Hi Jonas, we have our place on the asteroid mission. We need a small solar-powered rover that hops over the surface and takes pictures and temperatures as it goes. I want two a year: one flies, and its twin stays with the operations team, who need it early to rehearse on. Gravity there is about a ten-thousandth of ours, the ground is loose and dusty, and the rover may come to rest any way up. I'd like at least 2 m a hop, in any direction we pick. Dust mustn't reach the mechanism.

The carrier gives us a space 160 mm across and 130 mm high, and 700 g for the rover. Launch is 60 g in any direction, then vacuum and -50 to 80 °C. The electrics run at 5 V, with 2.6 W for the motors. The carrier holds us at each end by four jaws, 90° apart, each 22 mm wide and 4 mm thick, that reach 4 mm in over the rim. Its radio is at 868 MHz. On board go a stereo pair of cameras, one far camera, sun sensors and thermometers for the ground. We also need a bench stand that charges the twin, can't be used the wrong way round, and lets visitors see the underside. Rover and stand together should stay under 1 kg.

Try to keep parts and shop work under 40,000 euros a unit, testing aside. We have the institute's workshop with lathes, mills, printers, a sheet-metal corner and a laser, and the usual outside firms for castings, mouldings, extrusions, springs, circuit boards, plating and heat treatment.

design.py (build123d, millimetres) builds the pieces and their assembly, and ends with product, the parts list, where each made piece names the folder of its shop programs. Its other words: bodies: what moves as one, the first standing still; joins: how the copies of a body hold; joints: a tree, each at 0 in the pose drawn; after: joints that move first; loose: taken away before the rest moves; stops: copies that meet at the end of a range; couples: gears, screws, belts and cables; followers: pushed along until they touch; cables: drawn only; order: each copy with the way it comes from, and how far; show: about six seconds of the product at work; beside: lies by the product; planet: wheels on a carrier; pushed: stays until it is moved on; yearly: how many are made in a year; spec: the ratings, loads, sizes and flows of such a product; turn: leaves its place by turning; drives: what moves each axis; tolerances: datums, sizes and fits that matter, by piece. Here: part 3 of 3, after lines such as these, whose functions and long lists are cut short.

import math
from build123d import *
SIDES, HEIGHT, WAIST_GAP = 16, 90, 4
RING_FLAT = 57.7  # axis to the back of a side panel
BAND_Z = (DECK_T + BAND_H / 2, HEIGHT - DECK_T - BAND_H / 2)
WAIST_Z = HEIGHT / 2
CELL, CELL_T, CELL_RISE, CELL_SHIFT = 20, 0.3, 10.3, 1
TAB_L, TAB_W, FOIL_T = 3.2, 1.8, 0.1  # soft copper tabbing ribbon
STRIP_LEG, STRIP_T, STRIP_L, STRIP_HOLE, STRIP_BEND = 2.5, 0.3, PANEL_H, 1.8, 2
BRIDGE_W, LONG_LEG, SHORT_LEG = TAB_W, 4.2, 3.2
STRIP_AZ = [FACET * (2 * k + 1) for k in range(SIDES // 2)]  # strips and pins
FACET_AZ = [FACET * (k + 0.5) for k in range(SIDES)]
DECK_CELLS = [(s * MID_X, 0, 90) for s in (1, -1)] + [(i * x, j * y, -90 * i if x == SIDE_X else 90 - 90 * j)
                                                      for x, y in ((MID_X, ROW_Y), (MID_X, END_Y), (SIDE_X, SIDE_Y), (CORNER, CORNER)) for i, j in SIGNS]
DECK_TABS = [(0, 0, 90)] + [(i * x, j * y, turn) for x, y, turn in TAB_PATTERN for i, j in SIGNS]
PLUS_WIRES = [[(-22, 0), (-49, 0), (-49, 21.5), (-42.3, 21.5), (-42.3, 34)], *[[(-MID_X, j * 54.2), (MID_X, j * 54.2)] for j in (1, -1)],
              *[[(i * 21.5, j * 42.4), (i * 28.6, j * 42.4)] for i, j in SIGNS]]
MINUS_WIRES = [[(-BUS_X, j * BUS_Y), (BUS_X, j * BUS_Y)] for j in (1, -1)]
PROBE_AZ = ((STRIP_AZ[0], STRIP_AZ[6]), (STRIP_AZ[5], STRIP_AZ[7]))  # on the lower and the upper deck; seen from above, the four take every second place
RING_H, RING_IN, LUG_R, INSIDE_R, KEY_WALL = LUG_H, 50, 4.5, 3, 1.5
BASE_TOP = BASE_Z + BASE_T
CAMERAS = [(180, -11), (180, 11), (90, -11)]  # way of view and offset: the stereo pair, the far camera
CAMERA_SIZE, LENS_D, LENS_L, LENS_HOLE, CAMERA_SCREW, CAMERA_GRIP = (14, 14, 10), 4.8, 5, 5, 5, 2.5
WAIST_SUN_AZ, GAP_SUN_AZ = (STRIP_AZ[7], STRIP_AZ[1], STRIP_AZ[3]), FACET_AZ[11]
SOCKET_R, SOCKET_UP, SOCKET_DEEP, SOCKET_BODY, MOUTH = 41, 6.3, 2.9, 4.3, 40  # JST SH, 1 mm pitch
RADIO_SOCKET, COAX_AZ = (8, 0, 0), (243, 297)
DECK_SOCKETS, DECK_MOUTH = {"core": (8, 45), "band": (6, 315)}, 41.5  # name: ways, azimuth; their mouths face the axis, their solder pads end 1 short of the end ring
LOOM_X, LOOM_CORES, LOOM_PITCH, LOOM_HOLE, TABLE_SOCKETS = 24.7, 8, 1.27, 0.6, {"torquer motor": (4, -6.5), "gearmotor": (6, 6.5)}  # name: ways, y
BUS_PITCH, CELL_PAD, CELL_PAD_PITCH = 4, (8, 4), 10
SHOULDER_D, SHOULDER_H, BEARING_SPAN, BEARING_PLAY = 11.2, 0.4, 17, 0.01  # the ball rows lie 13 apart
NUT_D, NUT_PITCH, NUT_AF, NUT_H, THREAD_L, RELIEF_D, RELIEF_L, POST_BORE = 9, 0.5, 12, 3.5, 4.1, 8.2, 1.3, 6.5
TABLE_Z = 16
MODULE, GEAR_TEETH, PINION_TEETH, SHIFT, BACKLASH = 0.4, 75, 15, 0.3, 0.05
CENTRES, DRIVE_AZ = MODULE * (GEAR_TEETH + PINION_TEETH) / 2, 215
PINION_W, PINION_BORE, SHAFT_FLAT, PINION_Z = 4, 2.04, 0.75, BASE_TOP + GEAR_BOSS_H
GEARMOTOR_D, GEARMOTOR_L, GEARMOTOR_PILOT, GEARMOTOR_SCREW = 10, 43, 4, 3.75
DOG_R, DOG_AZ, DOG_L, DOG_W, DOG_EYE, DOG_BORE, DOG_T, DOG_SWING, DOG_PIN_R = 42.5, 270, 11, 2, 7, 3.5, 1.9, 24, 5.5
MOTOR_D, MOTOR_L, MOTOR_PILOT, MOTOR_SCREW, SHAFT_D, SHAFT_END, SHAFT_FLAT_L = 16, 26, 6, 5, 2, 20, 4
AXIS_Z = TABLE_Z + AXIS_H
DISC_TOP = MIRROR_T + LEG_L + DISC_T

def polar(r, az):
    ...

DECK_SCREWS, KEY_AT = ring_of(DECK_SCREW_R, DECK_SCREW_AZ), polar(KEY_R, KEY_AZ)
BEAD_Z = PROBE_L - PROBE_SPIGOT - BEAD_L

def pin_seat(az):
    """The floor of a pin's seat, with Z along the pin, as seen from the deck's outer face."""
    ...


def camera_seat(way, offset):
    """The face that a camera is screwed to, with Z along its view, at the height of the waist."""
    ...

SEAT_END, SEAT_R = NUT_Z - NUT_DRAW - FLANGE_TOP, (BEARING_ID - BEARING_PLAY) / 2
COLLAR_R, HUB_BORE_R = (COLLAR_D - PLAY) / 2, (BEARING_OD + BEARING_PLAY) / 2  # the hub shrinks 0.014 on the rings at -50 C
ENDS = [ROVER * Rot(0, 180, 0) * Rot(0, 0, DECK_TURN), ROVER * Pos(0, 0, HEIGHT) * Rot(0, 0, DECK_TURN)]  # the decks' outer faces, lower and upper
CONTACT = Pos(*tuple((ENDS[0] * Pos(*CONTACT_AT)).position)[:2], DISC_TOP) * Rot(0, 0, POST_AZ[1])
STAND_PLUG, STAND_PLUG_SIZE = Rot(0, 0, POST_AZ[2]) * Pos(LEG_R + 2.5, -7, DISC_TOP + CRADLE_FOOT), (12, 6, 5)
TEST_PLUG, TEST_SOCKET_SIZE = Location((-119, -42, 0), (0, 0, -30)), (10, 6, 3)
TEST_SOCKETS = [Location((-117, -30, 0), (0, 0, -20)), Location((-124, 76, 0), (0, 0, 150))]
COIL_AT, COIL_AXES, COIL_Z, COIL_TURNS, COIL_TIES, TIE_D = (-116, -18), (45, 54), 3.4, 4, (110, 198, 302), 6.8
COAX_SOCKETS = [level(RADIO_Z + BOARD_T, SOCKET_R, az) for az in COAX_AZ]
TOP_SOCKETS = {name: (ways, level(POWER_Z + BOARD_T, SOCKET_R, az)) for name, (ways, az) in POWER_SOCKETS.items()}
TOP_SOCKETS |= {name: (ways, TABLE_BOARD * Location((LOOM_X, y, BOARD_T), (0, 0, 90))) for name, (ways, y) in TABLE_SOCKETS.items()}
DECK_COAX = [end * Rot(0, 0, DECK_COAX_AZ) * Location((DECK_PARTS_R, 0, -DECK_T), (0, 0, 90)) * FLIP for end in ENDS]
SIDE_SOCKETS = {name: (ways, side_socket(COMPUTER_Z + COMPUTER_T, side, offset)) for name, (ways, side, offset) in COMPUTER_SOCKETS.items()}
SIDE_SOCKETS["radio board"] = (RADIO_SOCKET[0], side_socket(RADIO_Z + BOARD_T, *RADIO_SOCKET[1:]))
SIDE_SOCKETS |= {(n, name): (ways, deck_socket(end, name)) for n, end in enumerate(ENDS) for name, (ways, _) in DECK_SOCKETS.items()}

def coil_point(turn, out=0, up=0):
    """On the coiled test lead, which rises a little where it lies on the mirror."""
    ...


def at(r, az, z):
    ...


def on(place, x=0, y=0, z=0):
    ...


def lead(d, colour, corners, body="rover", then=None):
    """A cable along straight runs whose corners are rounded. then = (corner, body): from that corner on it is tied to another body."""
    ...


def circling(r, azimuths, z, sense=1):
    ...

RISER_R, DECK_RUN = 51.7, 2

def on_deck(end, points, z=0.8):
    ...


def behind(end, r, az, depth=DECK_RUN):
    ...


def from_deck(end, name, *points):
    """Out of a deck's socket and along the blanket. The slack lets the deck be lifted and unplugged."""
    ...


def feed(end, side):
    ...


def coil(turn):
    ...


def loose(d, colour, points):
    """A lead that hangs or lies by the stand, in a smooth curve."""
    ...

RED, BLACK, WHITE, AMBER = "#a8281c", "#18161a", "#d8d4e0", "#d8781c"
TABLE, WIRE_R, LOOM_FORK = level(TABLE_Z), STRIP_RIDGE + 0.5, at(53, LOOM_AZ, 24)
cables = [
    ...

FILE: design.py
    *[lead(0.4, RED, [*from_deck(end, "band", (0, y), (x, y)), *[behind(end, *point) for point in run], on(end * pin_seat(az), z=-4), on(end * pin_seat(az), z=BEAD_Z)])
      for end, az, x, y, run in ((ENDS[0], PROBE_AZ[0][0], 2, 2, ((40, 335, 3.4), (38.5, 355, 3.4), (41, 11, 3.4), (45, PROBE_AZ[0][0], 6))),  # under the band's lead and the coax socket
                                 (ENDS[0], PROBE_AZ[0][1], 2, -2, ((42, PROBE_AZ[0][1]), (46, PROBE_AZ[0][1]))),
                                 (ENDS[1], PROBE_AZ[1][0], 4, -2, ((38, 295), (38, 278), (38, 262), (39, 249), (45, 246))),
                                 (ENDS[1], PROBE_AZ[1][1], 2, 2, ((42, PROBE_AZ[1][1]), (46, PROBE_AZ[1][1]))))],
    lead(1.1, WHITE, [on(COAX_SOCKETS[0], 3, 0, 1.6), on(COAX_SOCKETS[0], RISER_R - SOCKET_R, 0, 1.6), at(RISER_R, 237, 52), at(RISER_R, 237, 15), at(47, 250, 15), at(48, 275, 15),
                      on(DECK_COAX[0], 8, 0, 1.6), on(DECK_COAX[0], 3, 0, 1.6)]),
    lead(1.1, WHITE, [on(COAX_SOCKETS[1], 3, 0, 1.6), on(COAX_SOCKETS[1], RISER_R - SOCKET_R, 0, 1.6), at(RISER_R, COAX_AZ[1], 80), at(45, 286, 79), at(45, 272, 79),
                      on(DECK_COAX[1], 10, 0, 1.6), on(DECK_COAX[1], 3, 0, 1.6)]),
    *[lead(0.8, WHITE, feed(end, side)) for end in ENDS for side in (1, -1)],
    *[{"d": 0.6, "finish": colour + " plastic", "through": circling(RING_FLAT - 0.35, FACET_AZ, z + dz)} for z in BAND_Z for colour, dz in ((RED, -BUS_PITCH / 2), (BLACK, BUS_PITCH / 2))],
    *[lead(d, colour, [at(WIRE_R, az, z + s * (CELL_RISE - BRIDGE_W / 2)), *[at(r, az, z + s * (STRIP_HOLE - d) / 2) for r in (WIRE_R, RING_FLAT - 1)]])
      for z in BAND_Z for az in STRIP_AZ for d, colour, s in ((0.9, RED, -1), (0.7, BLACK, 1))],
    *[lead(0.9, RED, on_deck(end, points)) for end in ENDS for points in PLUS_WIRES],
    *[lead(0.6, BLACK, on_deck(end, points, 0.9)) for end in ENDS for points in MINUS_WIRES],
    # the stand's test lead: from the spring pins to the plug on the cradle, down into the coil, and out to its three ends
    loose(1.4, RED, [on(CONTACT, 0, 4.5, 1.5), *[Vector(*polar(r, az), DISC_TOP + up) for r, az, up in ((56, 158, 1), (70, 172, 1), (73, 190, 1), (72, 203, 3))], on(STAND_PLUG, 3, -3, 2.5)]),
    loose(2.2, RED, [on(STAND_PLUG, 6, 0, 2.5), *[Vector(*polar(r, az), z) for r, az, z in ((81, 216, 55), (82, 207, 40), (80, 195, 21), (80, 180, 9))],
                     *[coil(turn) for turn in range(50, 360 * COIL_TURNS, 20)]]),
    loose(0.9, BLACK, [coil_point(120), Vector(-145, 10, 2), Vector(-144, -10, 1.3), Vector(-134, -30, 1.3), on(TEST_PLUG, -2.5, 0, 1.3)]),
    loose(0.9, BLACK, [coil_point(115), Vector(-141, 13, 2), Vector(-141, -6, 1.5), Vector(-133, -21, 1.5), on(TEST_SOCKETS[0], -5, 0, 1.5)]),
    loose(0.9, BLACK, [coil_point(45), Vector(-94, 40, 2), Vector(-105, 61, 1.5), on(TEST_SOCKETS[1], -5, 0, 1.5)]),
    loose(0.9, RED, [coil_point(turn, out) for turn, out in ((COIL_TIES[0], 0), (130, 5), (155, 9), (180, 6), (COIL_TIES[1], 0))]),
]


# ---------------------------------------------------------------- product
def made(name, material, finish, **more):
    return {name: {"folder": name.lower().replace(" ", "_"), "material": material, "finish": finish, **more}}


def bought(name, what, finish=None, material=None, grams=None, **more):
    return {name: {"bought": what, **({"finish": finish, "material": material, "grams": grams} if finish else {}), **more}}


def tapped(d, pitch, places, z0, z1):
    return [{"male": False, "d": d, "pitch": pitch, "from": [x, y, z0], "to": [x, y, z1]} for x, y in places]


def some(name, numbers):
    return [f"{name}-{n}" for n in (range(1, numbers + 1) if isinstance(numbers, int) else numbers)]

def put(copies, way, travel):
    return {"put": [copies] if isinstance(copies, str) else copies, "from": list(way), "travel": travel}


def way(place):
    return on(place, z=1) - on(place)


def group(name, *steps):
    return {"group": name, "steps": list(steps)}


def first(copy):
    return {"put": [copy]}


UP, DOWN, AHEAD, BACK = (0, 0, 1), (0, 0, -1), (0, 1, 0), (0, -1, 0)
OUT = (DOWN, UP)
LOCKED = ", epoxy locked"
GEARMOTOR = "geared DC motor 10 mm, 5 V 0.3 W, 256:1, vacuum grease, with magnetic encoder and suppression capacitor"
TORQUER = "coreless DC motor 16 x 26 mm, 4.5 V 2.6 W, 2.9 ohm, 6.7 mNm/A, ball bearings, vacuum grease, shaft with a flat, with suppression capacitor"
TABLE_BEARING, OUTBOARD_BEARING = "flanged stainless ball bearing F6700ZZ 10x15x4, vacuum grease", "flanged stainless ball bearing MF95ZZ 5x9x3, vacuum grease"

pieces = {
    **made("Deck", "FR4", "#5c8a5e plastic"),
    **made("Lower deck", "FR4", "#5c8a5e plastic"),
    **made("Left panel", "FR4", "#6e5838 plastic"),
    **made("Right panel", "FR4", "#6e5838 plastic"),
    **made("Cell tab", "copper", "silver"),
    **made("Long bridge", "copper", "silver"),
    **made("Short bridge", "copper", "silver"),
    **made("Wiring strip", "PET", "#94702a plastic"),
    **made("Holder pad", "PET", "#a8b498 plastic"),
    **made("Pin", "stainless steel 420", "gold"),
    **made("Probe pin", "phenolic laminate", "#d4a840 paint"),
    **made("Probe tip", "stainless steel 420", "gold"),
    **made("Antenna post", "brass C360", "gold"),
    **made("Antenna loop", "phosphor bronze", "#4c7a22 paint"),  # hard-drawn wire
    **made("End ring", "phenolic laminate", "#b08a48 plastic", threads=tapped(1.6, 0.35, DECK_SCREWS, 0, -RING_H)),
    **made("Waist ring", "phenolic laminate", "black plastic"),
    **made("Camera frame", "PPSU", "black plastic"),
    **made("Side blanket", "PET", "#c89a30 plastic"),  # many layers of metallised film
    **made("End blanket", "PET", "#c89a30 plastic"),
    **made("Frame post", "aluminium 6061-T6", "aluminium"),
    **made("Short spacer", "aluminium 6061-T6", "aluminium"),
    **made("Long spacer", "aluminium 6061-T6", "aluminium"),
    **made("Power board", "FR4", "green plastic"),
    **made("Table board", "FR4", "green plastic"),
    **made("Radio board", "FR4", "green plastic"),
    **made("Computer board", "FR4", "green plastic"),
    **made("Base plate", "aluminium 7075-T6", "aluminium"),
    **made("Hollow post", "stainless steel 303", "stainless steel"),
    **made("Bearing spacer", "aluminium 6061-T6", "aluminium"),
    **made("Lead post", "PPSU", "#b08a48 plastic"),
    **made("Loom cassette", "PPSU", "#b08a48 plastic"),
    **made("Cassette cover", "PPSU", "#b08a48 plastic"),
    **made("Loom arbor", "PPSU", "#b08a48 plastic"),
    **made("Arbor fork", "aluminium 5052-H32", "aluminium"),
    **made("Table gear", "brass C360", "brass"),
    **made("Pinion", "stainless steel 303", "stainless steel"),
    **made("Turntable", "aluminium 7075-T6", "aluminium"),
    **made("Drive flange", "aluminium 7075-T6", "aluminium"),
    **made("Stop dog", "stainless steel 304", "stainless steel"),
    **made("Dog bush", "brass C360", "brass"),
    **made("Torquer bracket", "aluminium 7075-T6", "aluminium"),
    **made("Outboard cheek", "aluminium 7075-T6", "aluminium"),
    **made("Flywheel", "brass C360", "brass"),
    **made("Stand disc", "acrylic", "clear"),
    **made("Stand leg", "acrylic", "clear"),
    **made("Stand key", "PPSU", "#b08a48 plastic"),
    **made("Cradle", "acrylic", "clear"),
    **bought("Solar cell", "GaAs solar cell 20 x 20 with cover glass and wrap-around contacts, 2.5 V 35 mA", "#1e1830 plastic", "germanium", 0.45),
    **bought("Sun sensor", "silicon photodiode in a ceramic case", "#6a5660 plastic", "ceramic", 0.25),
    **bought("Gap sun sensor", "silicon photodiode in a slim case", AMBER + " plastic", "ceramic", 0.15),
    **bought("Probe thermistor", "NTC glass bead thermistor 10k, 1.1 mm, with fine constantan leads", "black plastic", "ceramic", 0.02),
    **bought("Thermistor", "NTC thermistor 10k", "black plastic", "ceramic", 0.03),
    **bought("Camera", "colour camera module 3.3 V 0.3 W, serial output", "black plastic", "aluminium", 5, threads=tapped(1.6, 0.35, [(CAMERA_SCREW, 0), (-CAMERA_SCREW, 0)], 0, -4.5)),
    **bought("Storage capacitor", "double-layer capacitor 50 F 2.7 V (2.3 V at 85 C), low-temperature electrolyte, 18 x 40", "#203c78 plastic", "aluminium", 14),
    **{k: v for kind, ways in (("Top", (2, 3, 4, 6, 12)), ("Side", (2, 4, 6, 8, 12))) for n in ways
       for k, v in bought(f"{kind} connector {n}P", f"JST SH {n}-way {kind.lower()}-entry socket with keyed plug, 1 A", "#ece4cc plastic", "PA6", 0.04 * n + 0.05).items()},
    **bought("Torquer connector", "JST ACH 2-way socket with keyed plug, 2 A", "#ece4cc plastic", "PA6", 0.05),
    **bought("Coax connector", "U.FL socket with plug", "gold", "brass", 0.1),
    **bought("Table gearmotor", GEARMOTOR, "steel", "steel", 16, threads=tapped(1.6, 0.35, [(0, GEARMOTOR_SCREW), (0, -GEARMOTOR_SCREW)], 0, 3.5)),
    **bought("Table gearmotor shaft", GEARMOTOR, "steel", "steel", 0.3),
    **bought("Torquer motor", TORQUER, "#30343c paint", "steel", 21, threads=tapped(1.6, 0.35, [(MOTOR_SCREW, 0), (-MOTOR_SCREW, 0)], 0, -2.6)),
    **bought("Torquer rotor", TORQUER, "copper", "steel", 5),
    **bought("Table bearing inner ring", TABLE_BEARING, "stainless steel", "stainless steel", 0.8),
    **bought("Table bearing outer ring", TABLE_BEARING, "stainless steel", "stainless steel", 1.3),
    **bought("Outboard bearing inner ring", OUTBOARD_BEARING, "stainless steel", "stainless steel", 0.25),
    **bought("Outboard bearing outer ring", OUTBOARD_BEARING, "stainless steel", "stainless steel", 0.45),
    **bought("Spring washer", "conical spring washer DIN 6796 for M2, 0.6 free height, 200 N at 0.5", "stainless steel", "stainless spring steel 301", 0.05),
    **bought("Journal washer", "ISO7089 M2.5"),
    **bought("Lock nut" + LOCKED, "thin lock nut M9 x 0.5", "stainless steel", "stainless steel", 1.4, threads=tapped(NUT_D, NUT_PITCH, [(0, 0)], 0, NUT_H)),
    **bought("Feed tape", "self-adhesive polyimide tape, 25 mm", "#b8701c plastic", "PET", 0.02),
    **bought("Waist seal", "aramid felt ring, 108.8 inside, 112.2 outside when free, 1 thick", "#c8b060 plastic", "PA6", 0.15),
    **bought("Home sensor", "Hall switch 3.3 V, potted", "black plastic", "PA6", 0.3),
    **bought("Home magnet", "MAGNET 3x1.5"),
    **bought("Stop peg", "ISO2338 2.5x8"),
    **bought("Stop pin", "ISO2338 2.5x6"),
    **bought("Frame screw" + LOCKED, "ISO4762 M2x10"),
    **bought("Camera screw" + LOCKED, "ISO4762 M1.6x6"),
    **bought("Gear screw" + LOCKED, "ISO4762 M1.6x6"),
    **bought("Motor screw" + LOCKED, "ISO4762 M1.6x5"),
    **bought("Cassette screw" + LOCKED, "ISO4762 M1.6x5"),
    **bought("Gearmotor screw" + LOCKED, "ISO4762 M1.6x4"),
    **bought("Flange screw" + LOCKED, "ISO4762 M2x5"),
    **bought("Dog screw" + LOCKED, "ISO4762 M2x5"),
    **bought("Bracket screw" + LOCKED, "ISO4762 M2x5"),
    **bought("Cheek screw" + LOCKED, "ISO4762 M2x5"),
    **bought("Board screw" + LOCKED, "ISO4762 M2x5"),
    **bought("Deck screw" + LOCKED, "ISO4762 M1.6x5", "stainless steel", "stainless steel", 0.14),
    **bought("Journal screw" + LOCKED, "ISO4762 M2.5x4"),
    **bought("Hub set screw" + LOCKED, "ISO4026 M2x2.5"),
    **bought("Stand screw", "ISO7380 M3x20"),
    **bought("Stand mirror", "round mirror 150 x 2", "#4a4046 plastic", "glass", 88),
    **bought("Charging contact", "spring pin block, 2 poles, 1 A", "black plastic", "PA6", 1),
    **bought("Stand plug", "inline plug and socket, 4 poles", "black plastic", "PA6", 1),
    **bought("Test plug", "pin header plug, 4 poles", "#5a4820 plastic", "PA6", 0.4),
    **bought("Test socket", "crimp socket, 2 poles", "black plastic", "PA6", 0.3),
    **bought("Lead tie", "tape tie on the coiled lead", "white plastic", "PVC", 0.1),
}


def panel(band, k):
    return f"{('Left', 'Right')[k % 2]} panel-{(SIDES * band + k) // 2 + 1}"


def side_cells(band, k):
    return some("Solar cell", [2 * (SIDES * band + k % SIDES) + n for n in (1, 2)])


def deck_cells(end):
    return some("Solar cell", [4 * SIDES + len(DECK_CELLS) * end + n + 1 for n in range(len(DECK_CELLS))])


def deck_tabs(end):
    return some("Cell tab", [2 * SIDES + len(DECK_TABS) * end + n + 1 for n in range(len(DECK_TABS))])


def of_end(name, end, count):
    return some(name, range(count * end + 1, count * (end + 1) + 1))


def pins_of(end):
    plain, probes = [az for az in STRIP_AZ if az not in PROBE_AZ[end]], list(PROBE_AZ[end])
    return list(zip(of_end("Pin", end, len(plain)) + of_end("Probe pin", end, len(probes)), plain + probes))


def connectors(kind, places):
    ways = [n for n, _ in places.values()]
    return {name: f"{kind} connector {n}P-{ways[:k + 1].count(n)}" for k, (name, n) in enumerate(zip(places, ways))}


def under(tab, cell):
    reach = (TAB_W, TAB_L) if tab[2] else (TAB_L, TAB_W)
    return all(abs(tab[i] - cell[i]) < (CELL + reach[i]) / 2 - 0.2 for i in (0, 1))


POWER_PLUGS, COMPUTER_PLUGS = connectors("Top", TOP_SOCKETS), connectors("Side", SIDE_SOCKETS)
TABLE_PLUGS = [POWER_PLUGS.pop(name) for name in TABLE_SOCKETS]
RADIO_PLUGS = [COMPUTER_PLUGS.pop("radio board"), *some("Coax connector", 2)]
DECK_PLUGS = [[*[COMPUTER_PLUGS.pop((end, name)) for name in DECK_SOCKETS], f"Coax connector-{end + 3}"] for end in (0, 1)]
POWER_PLUGS, COMPUTER_PLUGS = [*POWER_PLUGS.values(), "Torquer connector-1"], list(COMPUTER_PLUGS.values())
WAIST_SUNS, DECKS = [*some("Sun sensor", (3, 4, 5)), "Gap sun sensor-1"], ("Lower deck-1", "Deck-1")

joins = [
    # cells and deck sensors lie in silver-filled adhesive, on a pad for each pole; tabs, bridges and wires double the tracks
    *[[panel(band, k), other, "glue"] for band in (0, 1) for k in range(SIDES) for other in (f"End ring-{band + 1}", f"Waist ring-{band + 1}", *side_cells(band, k))],
    *[[f"Cell tab-{SIDES * band + k + 1}", cell, "solder"] for band in (0, 1) for k in range(SIDES) for cell in side_cells(band, k)],
    *[[f"{kind} bridge-{len(STRIP_AZ) * band + k + 1}", side_cells(band, 2 * k + n)[row], "solder"]
      for row, kind in enumerate(("Short", "Long")) for band in (0, 1) for k in range(len(STRIP_AZ)) for n in (0, 1)],
    *[[f"Wiring strip-{(SIDES * band + k) // 2 + 1}", panel(band, k), "glue"] for band in (0, 1) for k in range(SIDES)],
    *[[DECKS[end], other, "glue"] for end in (0, 1) for other in (*deck_cells(end), *of_end("Holder pad", end, 4), f"End blanket-{end + 1}", f"Sun sensor-{end + 1}")],
    *[[tab, cell, "solder"] for end in (0, 1) for tab, t in zip(deck_tabs(end), DECK_TABS) for cell, c in zip(deck_cells(end), DECK_CELLS) if under(t, c)],
    *[[pin, f"End ring-{end + 1}", "glue"] for end in (0, 1) for pin, _ in pins_of(end)],
    *[[f"Probe tip-{n}", f"Probe {part}-{n}", "glue"] for n in (1, 2, 3, 4) for part in ("pin", "thermistor")],
    *[[other, post, "solder"] for end in (0, 1) for post in of_end("Antenna post", end, 4) for other in (DECKS[end], f"Antenna loop-{end + 1}")],
    *[[f"Feed tape-{n}", f"Antenna loop-{n}", "glue"] for n in (1, 2)],
    *[[f"Side blanket-{n}", f"Waist ring-{n}", "glue"] for n in (1, 2)],  # blankets are taped
    *[[other, "Camera frame-1", "glue"] for other in (*WAIST_SUNS, *some("Waist seal", 2))],
    ["Thermistor-1", "Storage capacitor-1", "glue"], ["Thermistor-2", "Camera-3", "glue"],
    *[[cap, "Power board-1", "solder"] for cap in some("Storage capacitor", 2)],  # also staked with silicone at the foot and in the frame's seat
    *[[plug, board, "solder"] for board, plugs in (("Power board-1", POWER_PLUGS), ("Radio board-1", RADIO_PLUGS), ("Computer board-1", COMPUTER_PLUGS), ("Table board-1", TABLE_PLUGS))
      for plug in plugs],
    *[[plug, DECKS[end], "solder"] for end in (0, 1) for plug in DECK_PLUGS[end]],
    ["Home sensor-1", "Base plate-1", "glue"], ["Home magnet-1", "Turntable-1", "glue"], ["Lead post-1", "Turntable-1", "glue"],
    ["Arbor fork-1", "Lead post-1", "glue"], ["Loom arbor-1", "Arbor fork-1", "glue"], ["Cassette cover-1", "Loom cassette-1", "glue"],
    ["Stop pin-1", "Base plate-1", "press"], ["Stop pin-2", "Base plate-1", "press"], ["Stop peg-1", "Turntable-1", "press"],
    ["Pinion-1", "Table gearmotor shaft-1", "glue"],
    ["Outboard bearing outer ring-1", "Outboard cheek-1", "glue"],
    *[[leg, "Stand mirror-1", "glue"] for leg in some("Stand leg", 4)],
    ["Charging contact-1", "Stand disc-1", "glue"], ["Stand key-1", "Stand disc-1", "glue"], ["Stand plug-1", "Cradle-3", "glue"],
]


def band_steps(end):
    """A jig holds the two rings at the band's height while the panels are bonded on from the side, each round the lugs of both rings."""
    steps = [first(f"End ring-{end + 1}"), *[put(pin, way(ENDS[end] * pin_seat(az)), 10) for pin, az in pins_of(end)]]
    for n, az in enumerate(PROBE_AZ[end], len(PROBE_AZ[end]) * end + 1):
        steps += [put(f"Probe {part}-{n}", way(ENDS[end] * pin_seat(az)), 10) for part in ("thermistor", "tip")]
    steps += [put(panel(end, 0), (*polar(1, FACET_AZ[0]), 0), 15), put(f"Waist ring-{end + 1}", (*polar(-1, FACET_AZ[0]), 0), 15),
              *[put(panel(end, k), (*polar(1, az), 0), 15) for k, az in enumerate(FACET_AZ) if k]]
    for k, az in enumerate(FACET_AZ):
        steps += [put(side_cells(end, k), (*polar(1, az), 0), 15), put(f"Cell tab-{SIDES * end + k + 1}", (*polar(1, az), 0), 15)]
    for n, az in enumerate(STRIP_AZ, len(STRIP_AZ) * end + 1):
        steps += [put(f"Wiring strip-{n}", (*polar(1, az), 0), 15), put([f"Long bridge-{n}", f"Short bridge-{n}"], (*polar(1, az), 0), 15)]
    return [*steps, put(f"Side blanket-{end + 1}", OUT[1 - end], 45)]


def deck_steps(end):
    return [first(DECKS[end]), put(DECK_PLUGS[end], OUT[1 - end], 10), put(of_end("Antenna post", end, 4), OUT[end], 10), put(deck_cells(end), OUT[end], 10), put(deck_tabs(end), OUT[end], 10),
            put([f"Sun sensor-{end + 1}", *of_end("Holder pad", end, 4)], OUT[end], 10), put(f"Antenna loop-{end + 1}", OUT[end], 10),
            put(f"Feed tape-{end + 1}", OUT[end], 10), put(f"End blanket-{end + 1}", OUT[1 - end], 10)]


order = [
    *band_steps(0),
    group("drive", first("Drive flange-1"), put(["Table gearmotor-1", "Table gearmotor shaft-1"], UP, 15), put(some("Gearmotor screw" + LOCKED, 2), DOWN, 12), put("Pinion-1", DOWN, 10)),
    group("table board", first("Table board-1"), put(TABLE_PLUGS, UP, 10)),
    group("table", first("Turntable-1"), put(["Stop peg-1", "Home magnet-1"], DOWN, 12), put("Lead post-1", UP, 10), put("@table board", UP, 25), put(some("Board screw" + LOCKED, 2), UP, 25)),
    group("base", first("Base plate-1"), put("Hollow post-1", DOWN, 25), put("Table gear-1", UP, 25), put(some("Gear screw" + LOCKED, 3), UP, 25),
          put([*some("Stop pin", 2), "Home sensor-1"], UP, 25), put("Stop dog-1", UP, 25), put("Dog bush-1", UP, 25), put(f"Dog screw{LOCKED}-1", UP, 25),
          put(["Table bearing inner ring-1", "Table bearing outer ring-1"], UP, 25), put("Bearing spacer-1", UP, 25), put("@table", UP, 25),
          put(["Table bearing inner ring-2", "Table bearing outer ring-2"], UP, 25), put(f"Lock nut{LOCKED}-1", UP, 25),
          put("@drive", UP, 30), put(some("Flange screw" + LOCKED, 2), UP, 50), put("Arbor fork-1", UP, 15),
          put("Loom cassette-1", DOWN, 10), put(some("Cassette screw" + LOCKED, 3), DOWN, 10), put("Loom arbor-1", DOWN, 35), put("Cassette cover-1", DOWN, 10)),
    put("@base", UP, 45), put(some("Frame post", 4), UP, 60), put(of_end("Spring washer", 0, 4), DOWN, 25), put(of_end("Frame screw" + LOCKED, 0, 4), DOWN, 25),
    put(of_end("Short spacer", 0, 4), UP, 80),
    group("power", first("Power board-1"), put(POWER_PLUGS, UP, 10), put(some("Storage capacitor", 2), UP, 15), put("Thermistor-1", UP, 5)),
    put("@power", UP, 70),
    group("cheek", first("Outboard cheek-1"), put(["Outboard bearing inner ring-1", "Outboard bearing outer ring-1"], BACK, 10)),
    group("torquer", first("Torquer bracket-1"), put(["Torquer motor-1", "Torquer rotor-1"], BACK, 30), put(some("Motor screw" + LOCKED, 2), AHEAD, 35), put("Flywheel-1", AHEAD, 25),
          put("@cheek", AHEAD, 10), put("Journal washer-1", AHEAD, 10), put(f"Journal screw{LOCKED}-1", AHEAD, 10), put(some("Cheek screw" + LOCKED, 2), UP, 65),
          put(f"Hub set screw{LOCKED}-1", UP, 30)),
    put("@torquer", UP, 75), put(some("Bracket screw" + LOCKED, 4), UP, 75), put(of_end("Long spacer", 0, 4), UP, 70),
    group("cameras", first("Camera frame-1"), *[step for n, seat in enumerate(CAMERAS) for step in
                                                (put(f"Camera-{n + 1}", -way(camera_seat(*seat)), 12), put(of_end("Camera screw" + LOCKED, n, 2), way(camera_seat(*seat)), 12))],
          put("Thermistor-2", UP, 5), *[put(sensor, (*polar(1, az), 0), 15) for sensor, az in zip(WAIST_SUNS, [*WAIST_SUN_AZ, GAP_SUN_AZ])],
          put("Waist seal-1", DOWN, 10), put("Waist seal-2", UP, 10)),
    put("@cameras", UP, 50), put(of_end("Long spacer", 1, 4), UP, 40),
    group("radio", first("Radio board-1"), put(RADIO_PLUGS, UP, 10)), put("@radio", UP, 20), put(of_end("Short spacer", 1, 4), UP, 20),
    group("computer", first("Computer board-1"), put(COMPUTER_PLUGS, UP, 10)), put("@computer", UP, 10),
    group("upper band", *band_steps(1)), put("@upper band", UP, 50), put(of_end("Spring washer", 1, 4), UP, 25), put(of_end("Frame screw" + LOCKED, 1, 4), UP, 25),
    *[step for end, name in enumerate(("lower deck", "upper deck")) for step in
      (group(name, *deck_steps(end)), put("@" + name, OUT[end], 20), put(of_end("Deck screw" + LOCKED, end, 4), OUT[end], 20))],
    group("stand", first("Stand mirror-1"), put(some("Stand leg", 4), UP, 10), put("Stand disc-1", UP, 10), put(some("Cradle", 4), UP, 10), put(some("Stand screw", 4), UP, 30),
          put(["Charging contact-1", "Stand key-1", "Stand plug-1"], UP, 20)),
    put("@stand", DOWN, 20), put(["Test plug-1", *some("Test socket", 2), *some("Lead tie", 3)], UP, 20),
]

bodies = {
    "stand": [],
    "table": ["Turntable-1", *some("Table bearing outer ring", 2), "Stop peg-1", "Home magnet-1", "Table gearmotor-1", *some("Gearmotor screw" + LOCKED, 2),
              "Drive flange-1", *some("Flange screw" + LOCKED, 2), "Lead post-1", "Arbor fork-1", "Loom arbor-1", "Table board-1", *TABLE_PLUGS, *some("Board screw" + LOCKED, 2),
              "Torquer bracket-1", "Outboard cheek-1", *some("Cheek screw" + LOCKED, 2),
              *some("Bracket screw" + LOCKED, 4), "Torquer motor-1", *some("Motor screw" + LOCKED, 2), "Outboard bearing outer ring-1"],
    "wheel": ["Flywheel-1", "Torquer rotor-1", "Outboard bearing inner ring-1", "Journal washer-1", f"Journal screw{LOCKED}-1", f"Hub set screw{LOCKED}-1"],
    "pinion": ["Pinion-1", "Table gearmotor shaft-1"],
    "dog": ["Stop dog-1"],
}
elsewhere = {copy for copies in bodies.values() for copy in copies}
bodies["rover"] = [copy for step in order for inner in step.get("steps", [step]) for copy in inner["put"]
                   if copy not in elsewhere and not copy.startswith(("@", "Stand", "Cradle", "Charging", "Test", "Lead tie"))]
CENTRE = list(at(0, 0, WAIST_Z))

product = {
    "name": "Hopping asteroid rover robot",
    "yearly": 2,
    "pieces": pieces,
    "bodies": bodies,
    "joins": joins,
    "joints": [
        {"name": "hop", "type": "turn-slide", "on": "stand", "moves": "rover", "at": CENTRE, "axis": list(UP), "about": [1, 0, 0],
         "range": {"slide": [0, 70], "turn": [-90, 90]}, "after": {"hop.slide": 70}, "loose": True},
        {"name": "turntable", "type": "hinge", "on": "rover", "moves": "table", "at": list(at(0, 0, TABLE_Z)), "axis": list(UP), "range": [-180, 180]},
        {"name": "torquer", "type": "hinge", "on": "table", "moves": "wheel", "at": list(at(0, 0, AXIS_Z)), "axis": list(AHEAD)},
        {"name": "pinion", "type": "hinge", "on": "table", "moves": "pinion", "at": list(at(CENTRES, DRIVE_AZ, PINION_Z)), "axis": list(UP)},
        {"name": "stop dog", "type": "hinge", "on": "rover", "moves": "dog", "at": list(at(DOG_R, DOG_AZ, BASE_TOP)), "axis": list(UP), "range": [-DOG_SWING, DOG_SWING]},
    ],
    "stops": [{"joint": "stop dog", "at": s * DOG_SWING, "between": ["Stop dog-1", f"Stop pin-{n}"]} for n, s in ((1, 1), (2, -1))],
    "couples": [{"follows": "pinion", "drive": "turntable", "ratio": GEAR_TEETH / PINION_TEETH, "between": ["Pinion-1", "Table gear-1"], "planet": True}],
    "followers": [{"joint": "stop dog", "between": ["Stop dog-1", "Stop peg-1"], "pushed": True}],
    "drives": [{"joint": "turntable", "by": ["Table gearmotor-1", "Table gearmotor shaft-1"], "rated": 0.05, "peak": 0.1, "speed": 45},
               {"joint": "torquer", "by": ["Torquer motor-1", "Torquer rotor-1"], "rated": 0.005, "peak": 0.0094, "speed": 9000}],  # peak is the stall torque; it gives a hop of 7 to 8.5 cm/s, as the ground grips
    "tolerances": {"Hollow post": {"features": [{"at": [SEAT_R, 0, BEARING_SPAN / 2], "size": "h6", "ra": 0.8}]},
                   "Turntable": {"features": [{"at": [HUB_BORE_R, 0, 0], "size": "H6", "ra": 0.8}]}},
    "cables": cables,
    "order": order,
    "beside": ["Test plug-1", *some("Test socket", 2)],
    "show": [{"move": {"turntable": 180}, "seconds": 1.2}, {"move": {"turntable": 90}, "seconds": 0.6}, {"move": {"torquer": 720}, "seconds": 0.6},
             {"move": {"torquer": 1080, "hop.slide": 15}, "seconds": 0.3}, {"move": {"torquer": 2160, "hop.slide": 70, "hop.turn": 45}, "seconds": 1.1},
             {"move": {"torquer": 1440, "hop.turn": 0}, "seconds": 1},
             {"move": {"hop.slide": 0, "turntable": 0}, "seconds": 1.2}],
    "spec": {"grams": 591 + 305, "volts": 5, "watts": 2.6, "celsius": [-50, 80]},  # the rover's 591 g and an estimate for the stand; the temperatures are the rover's
}
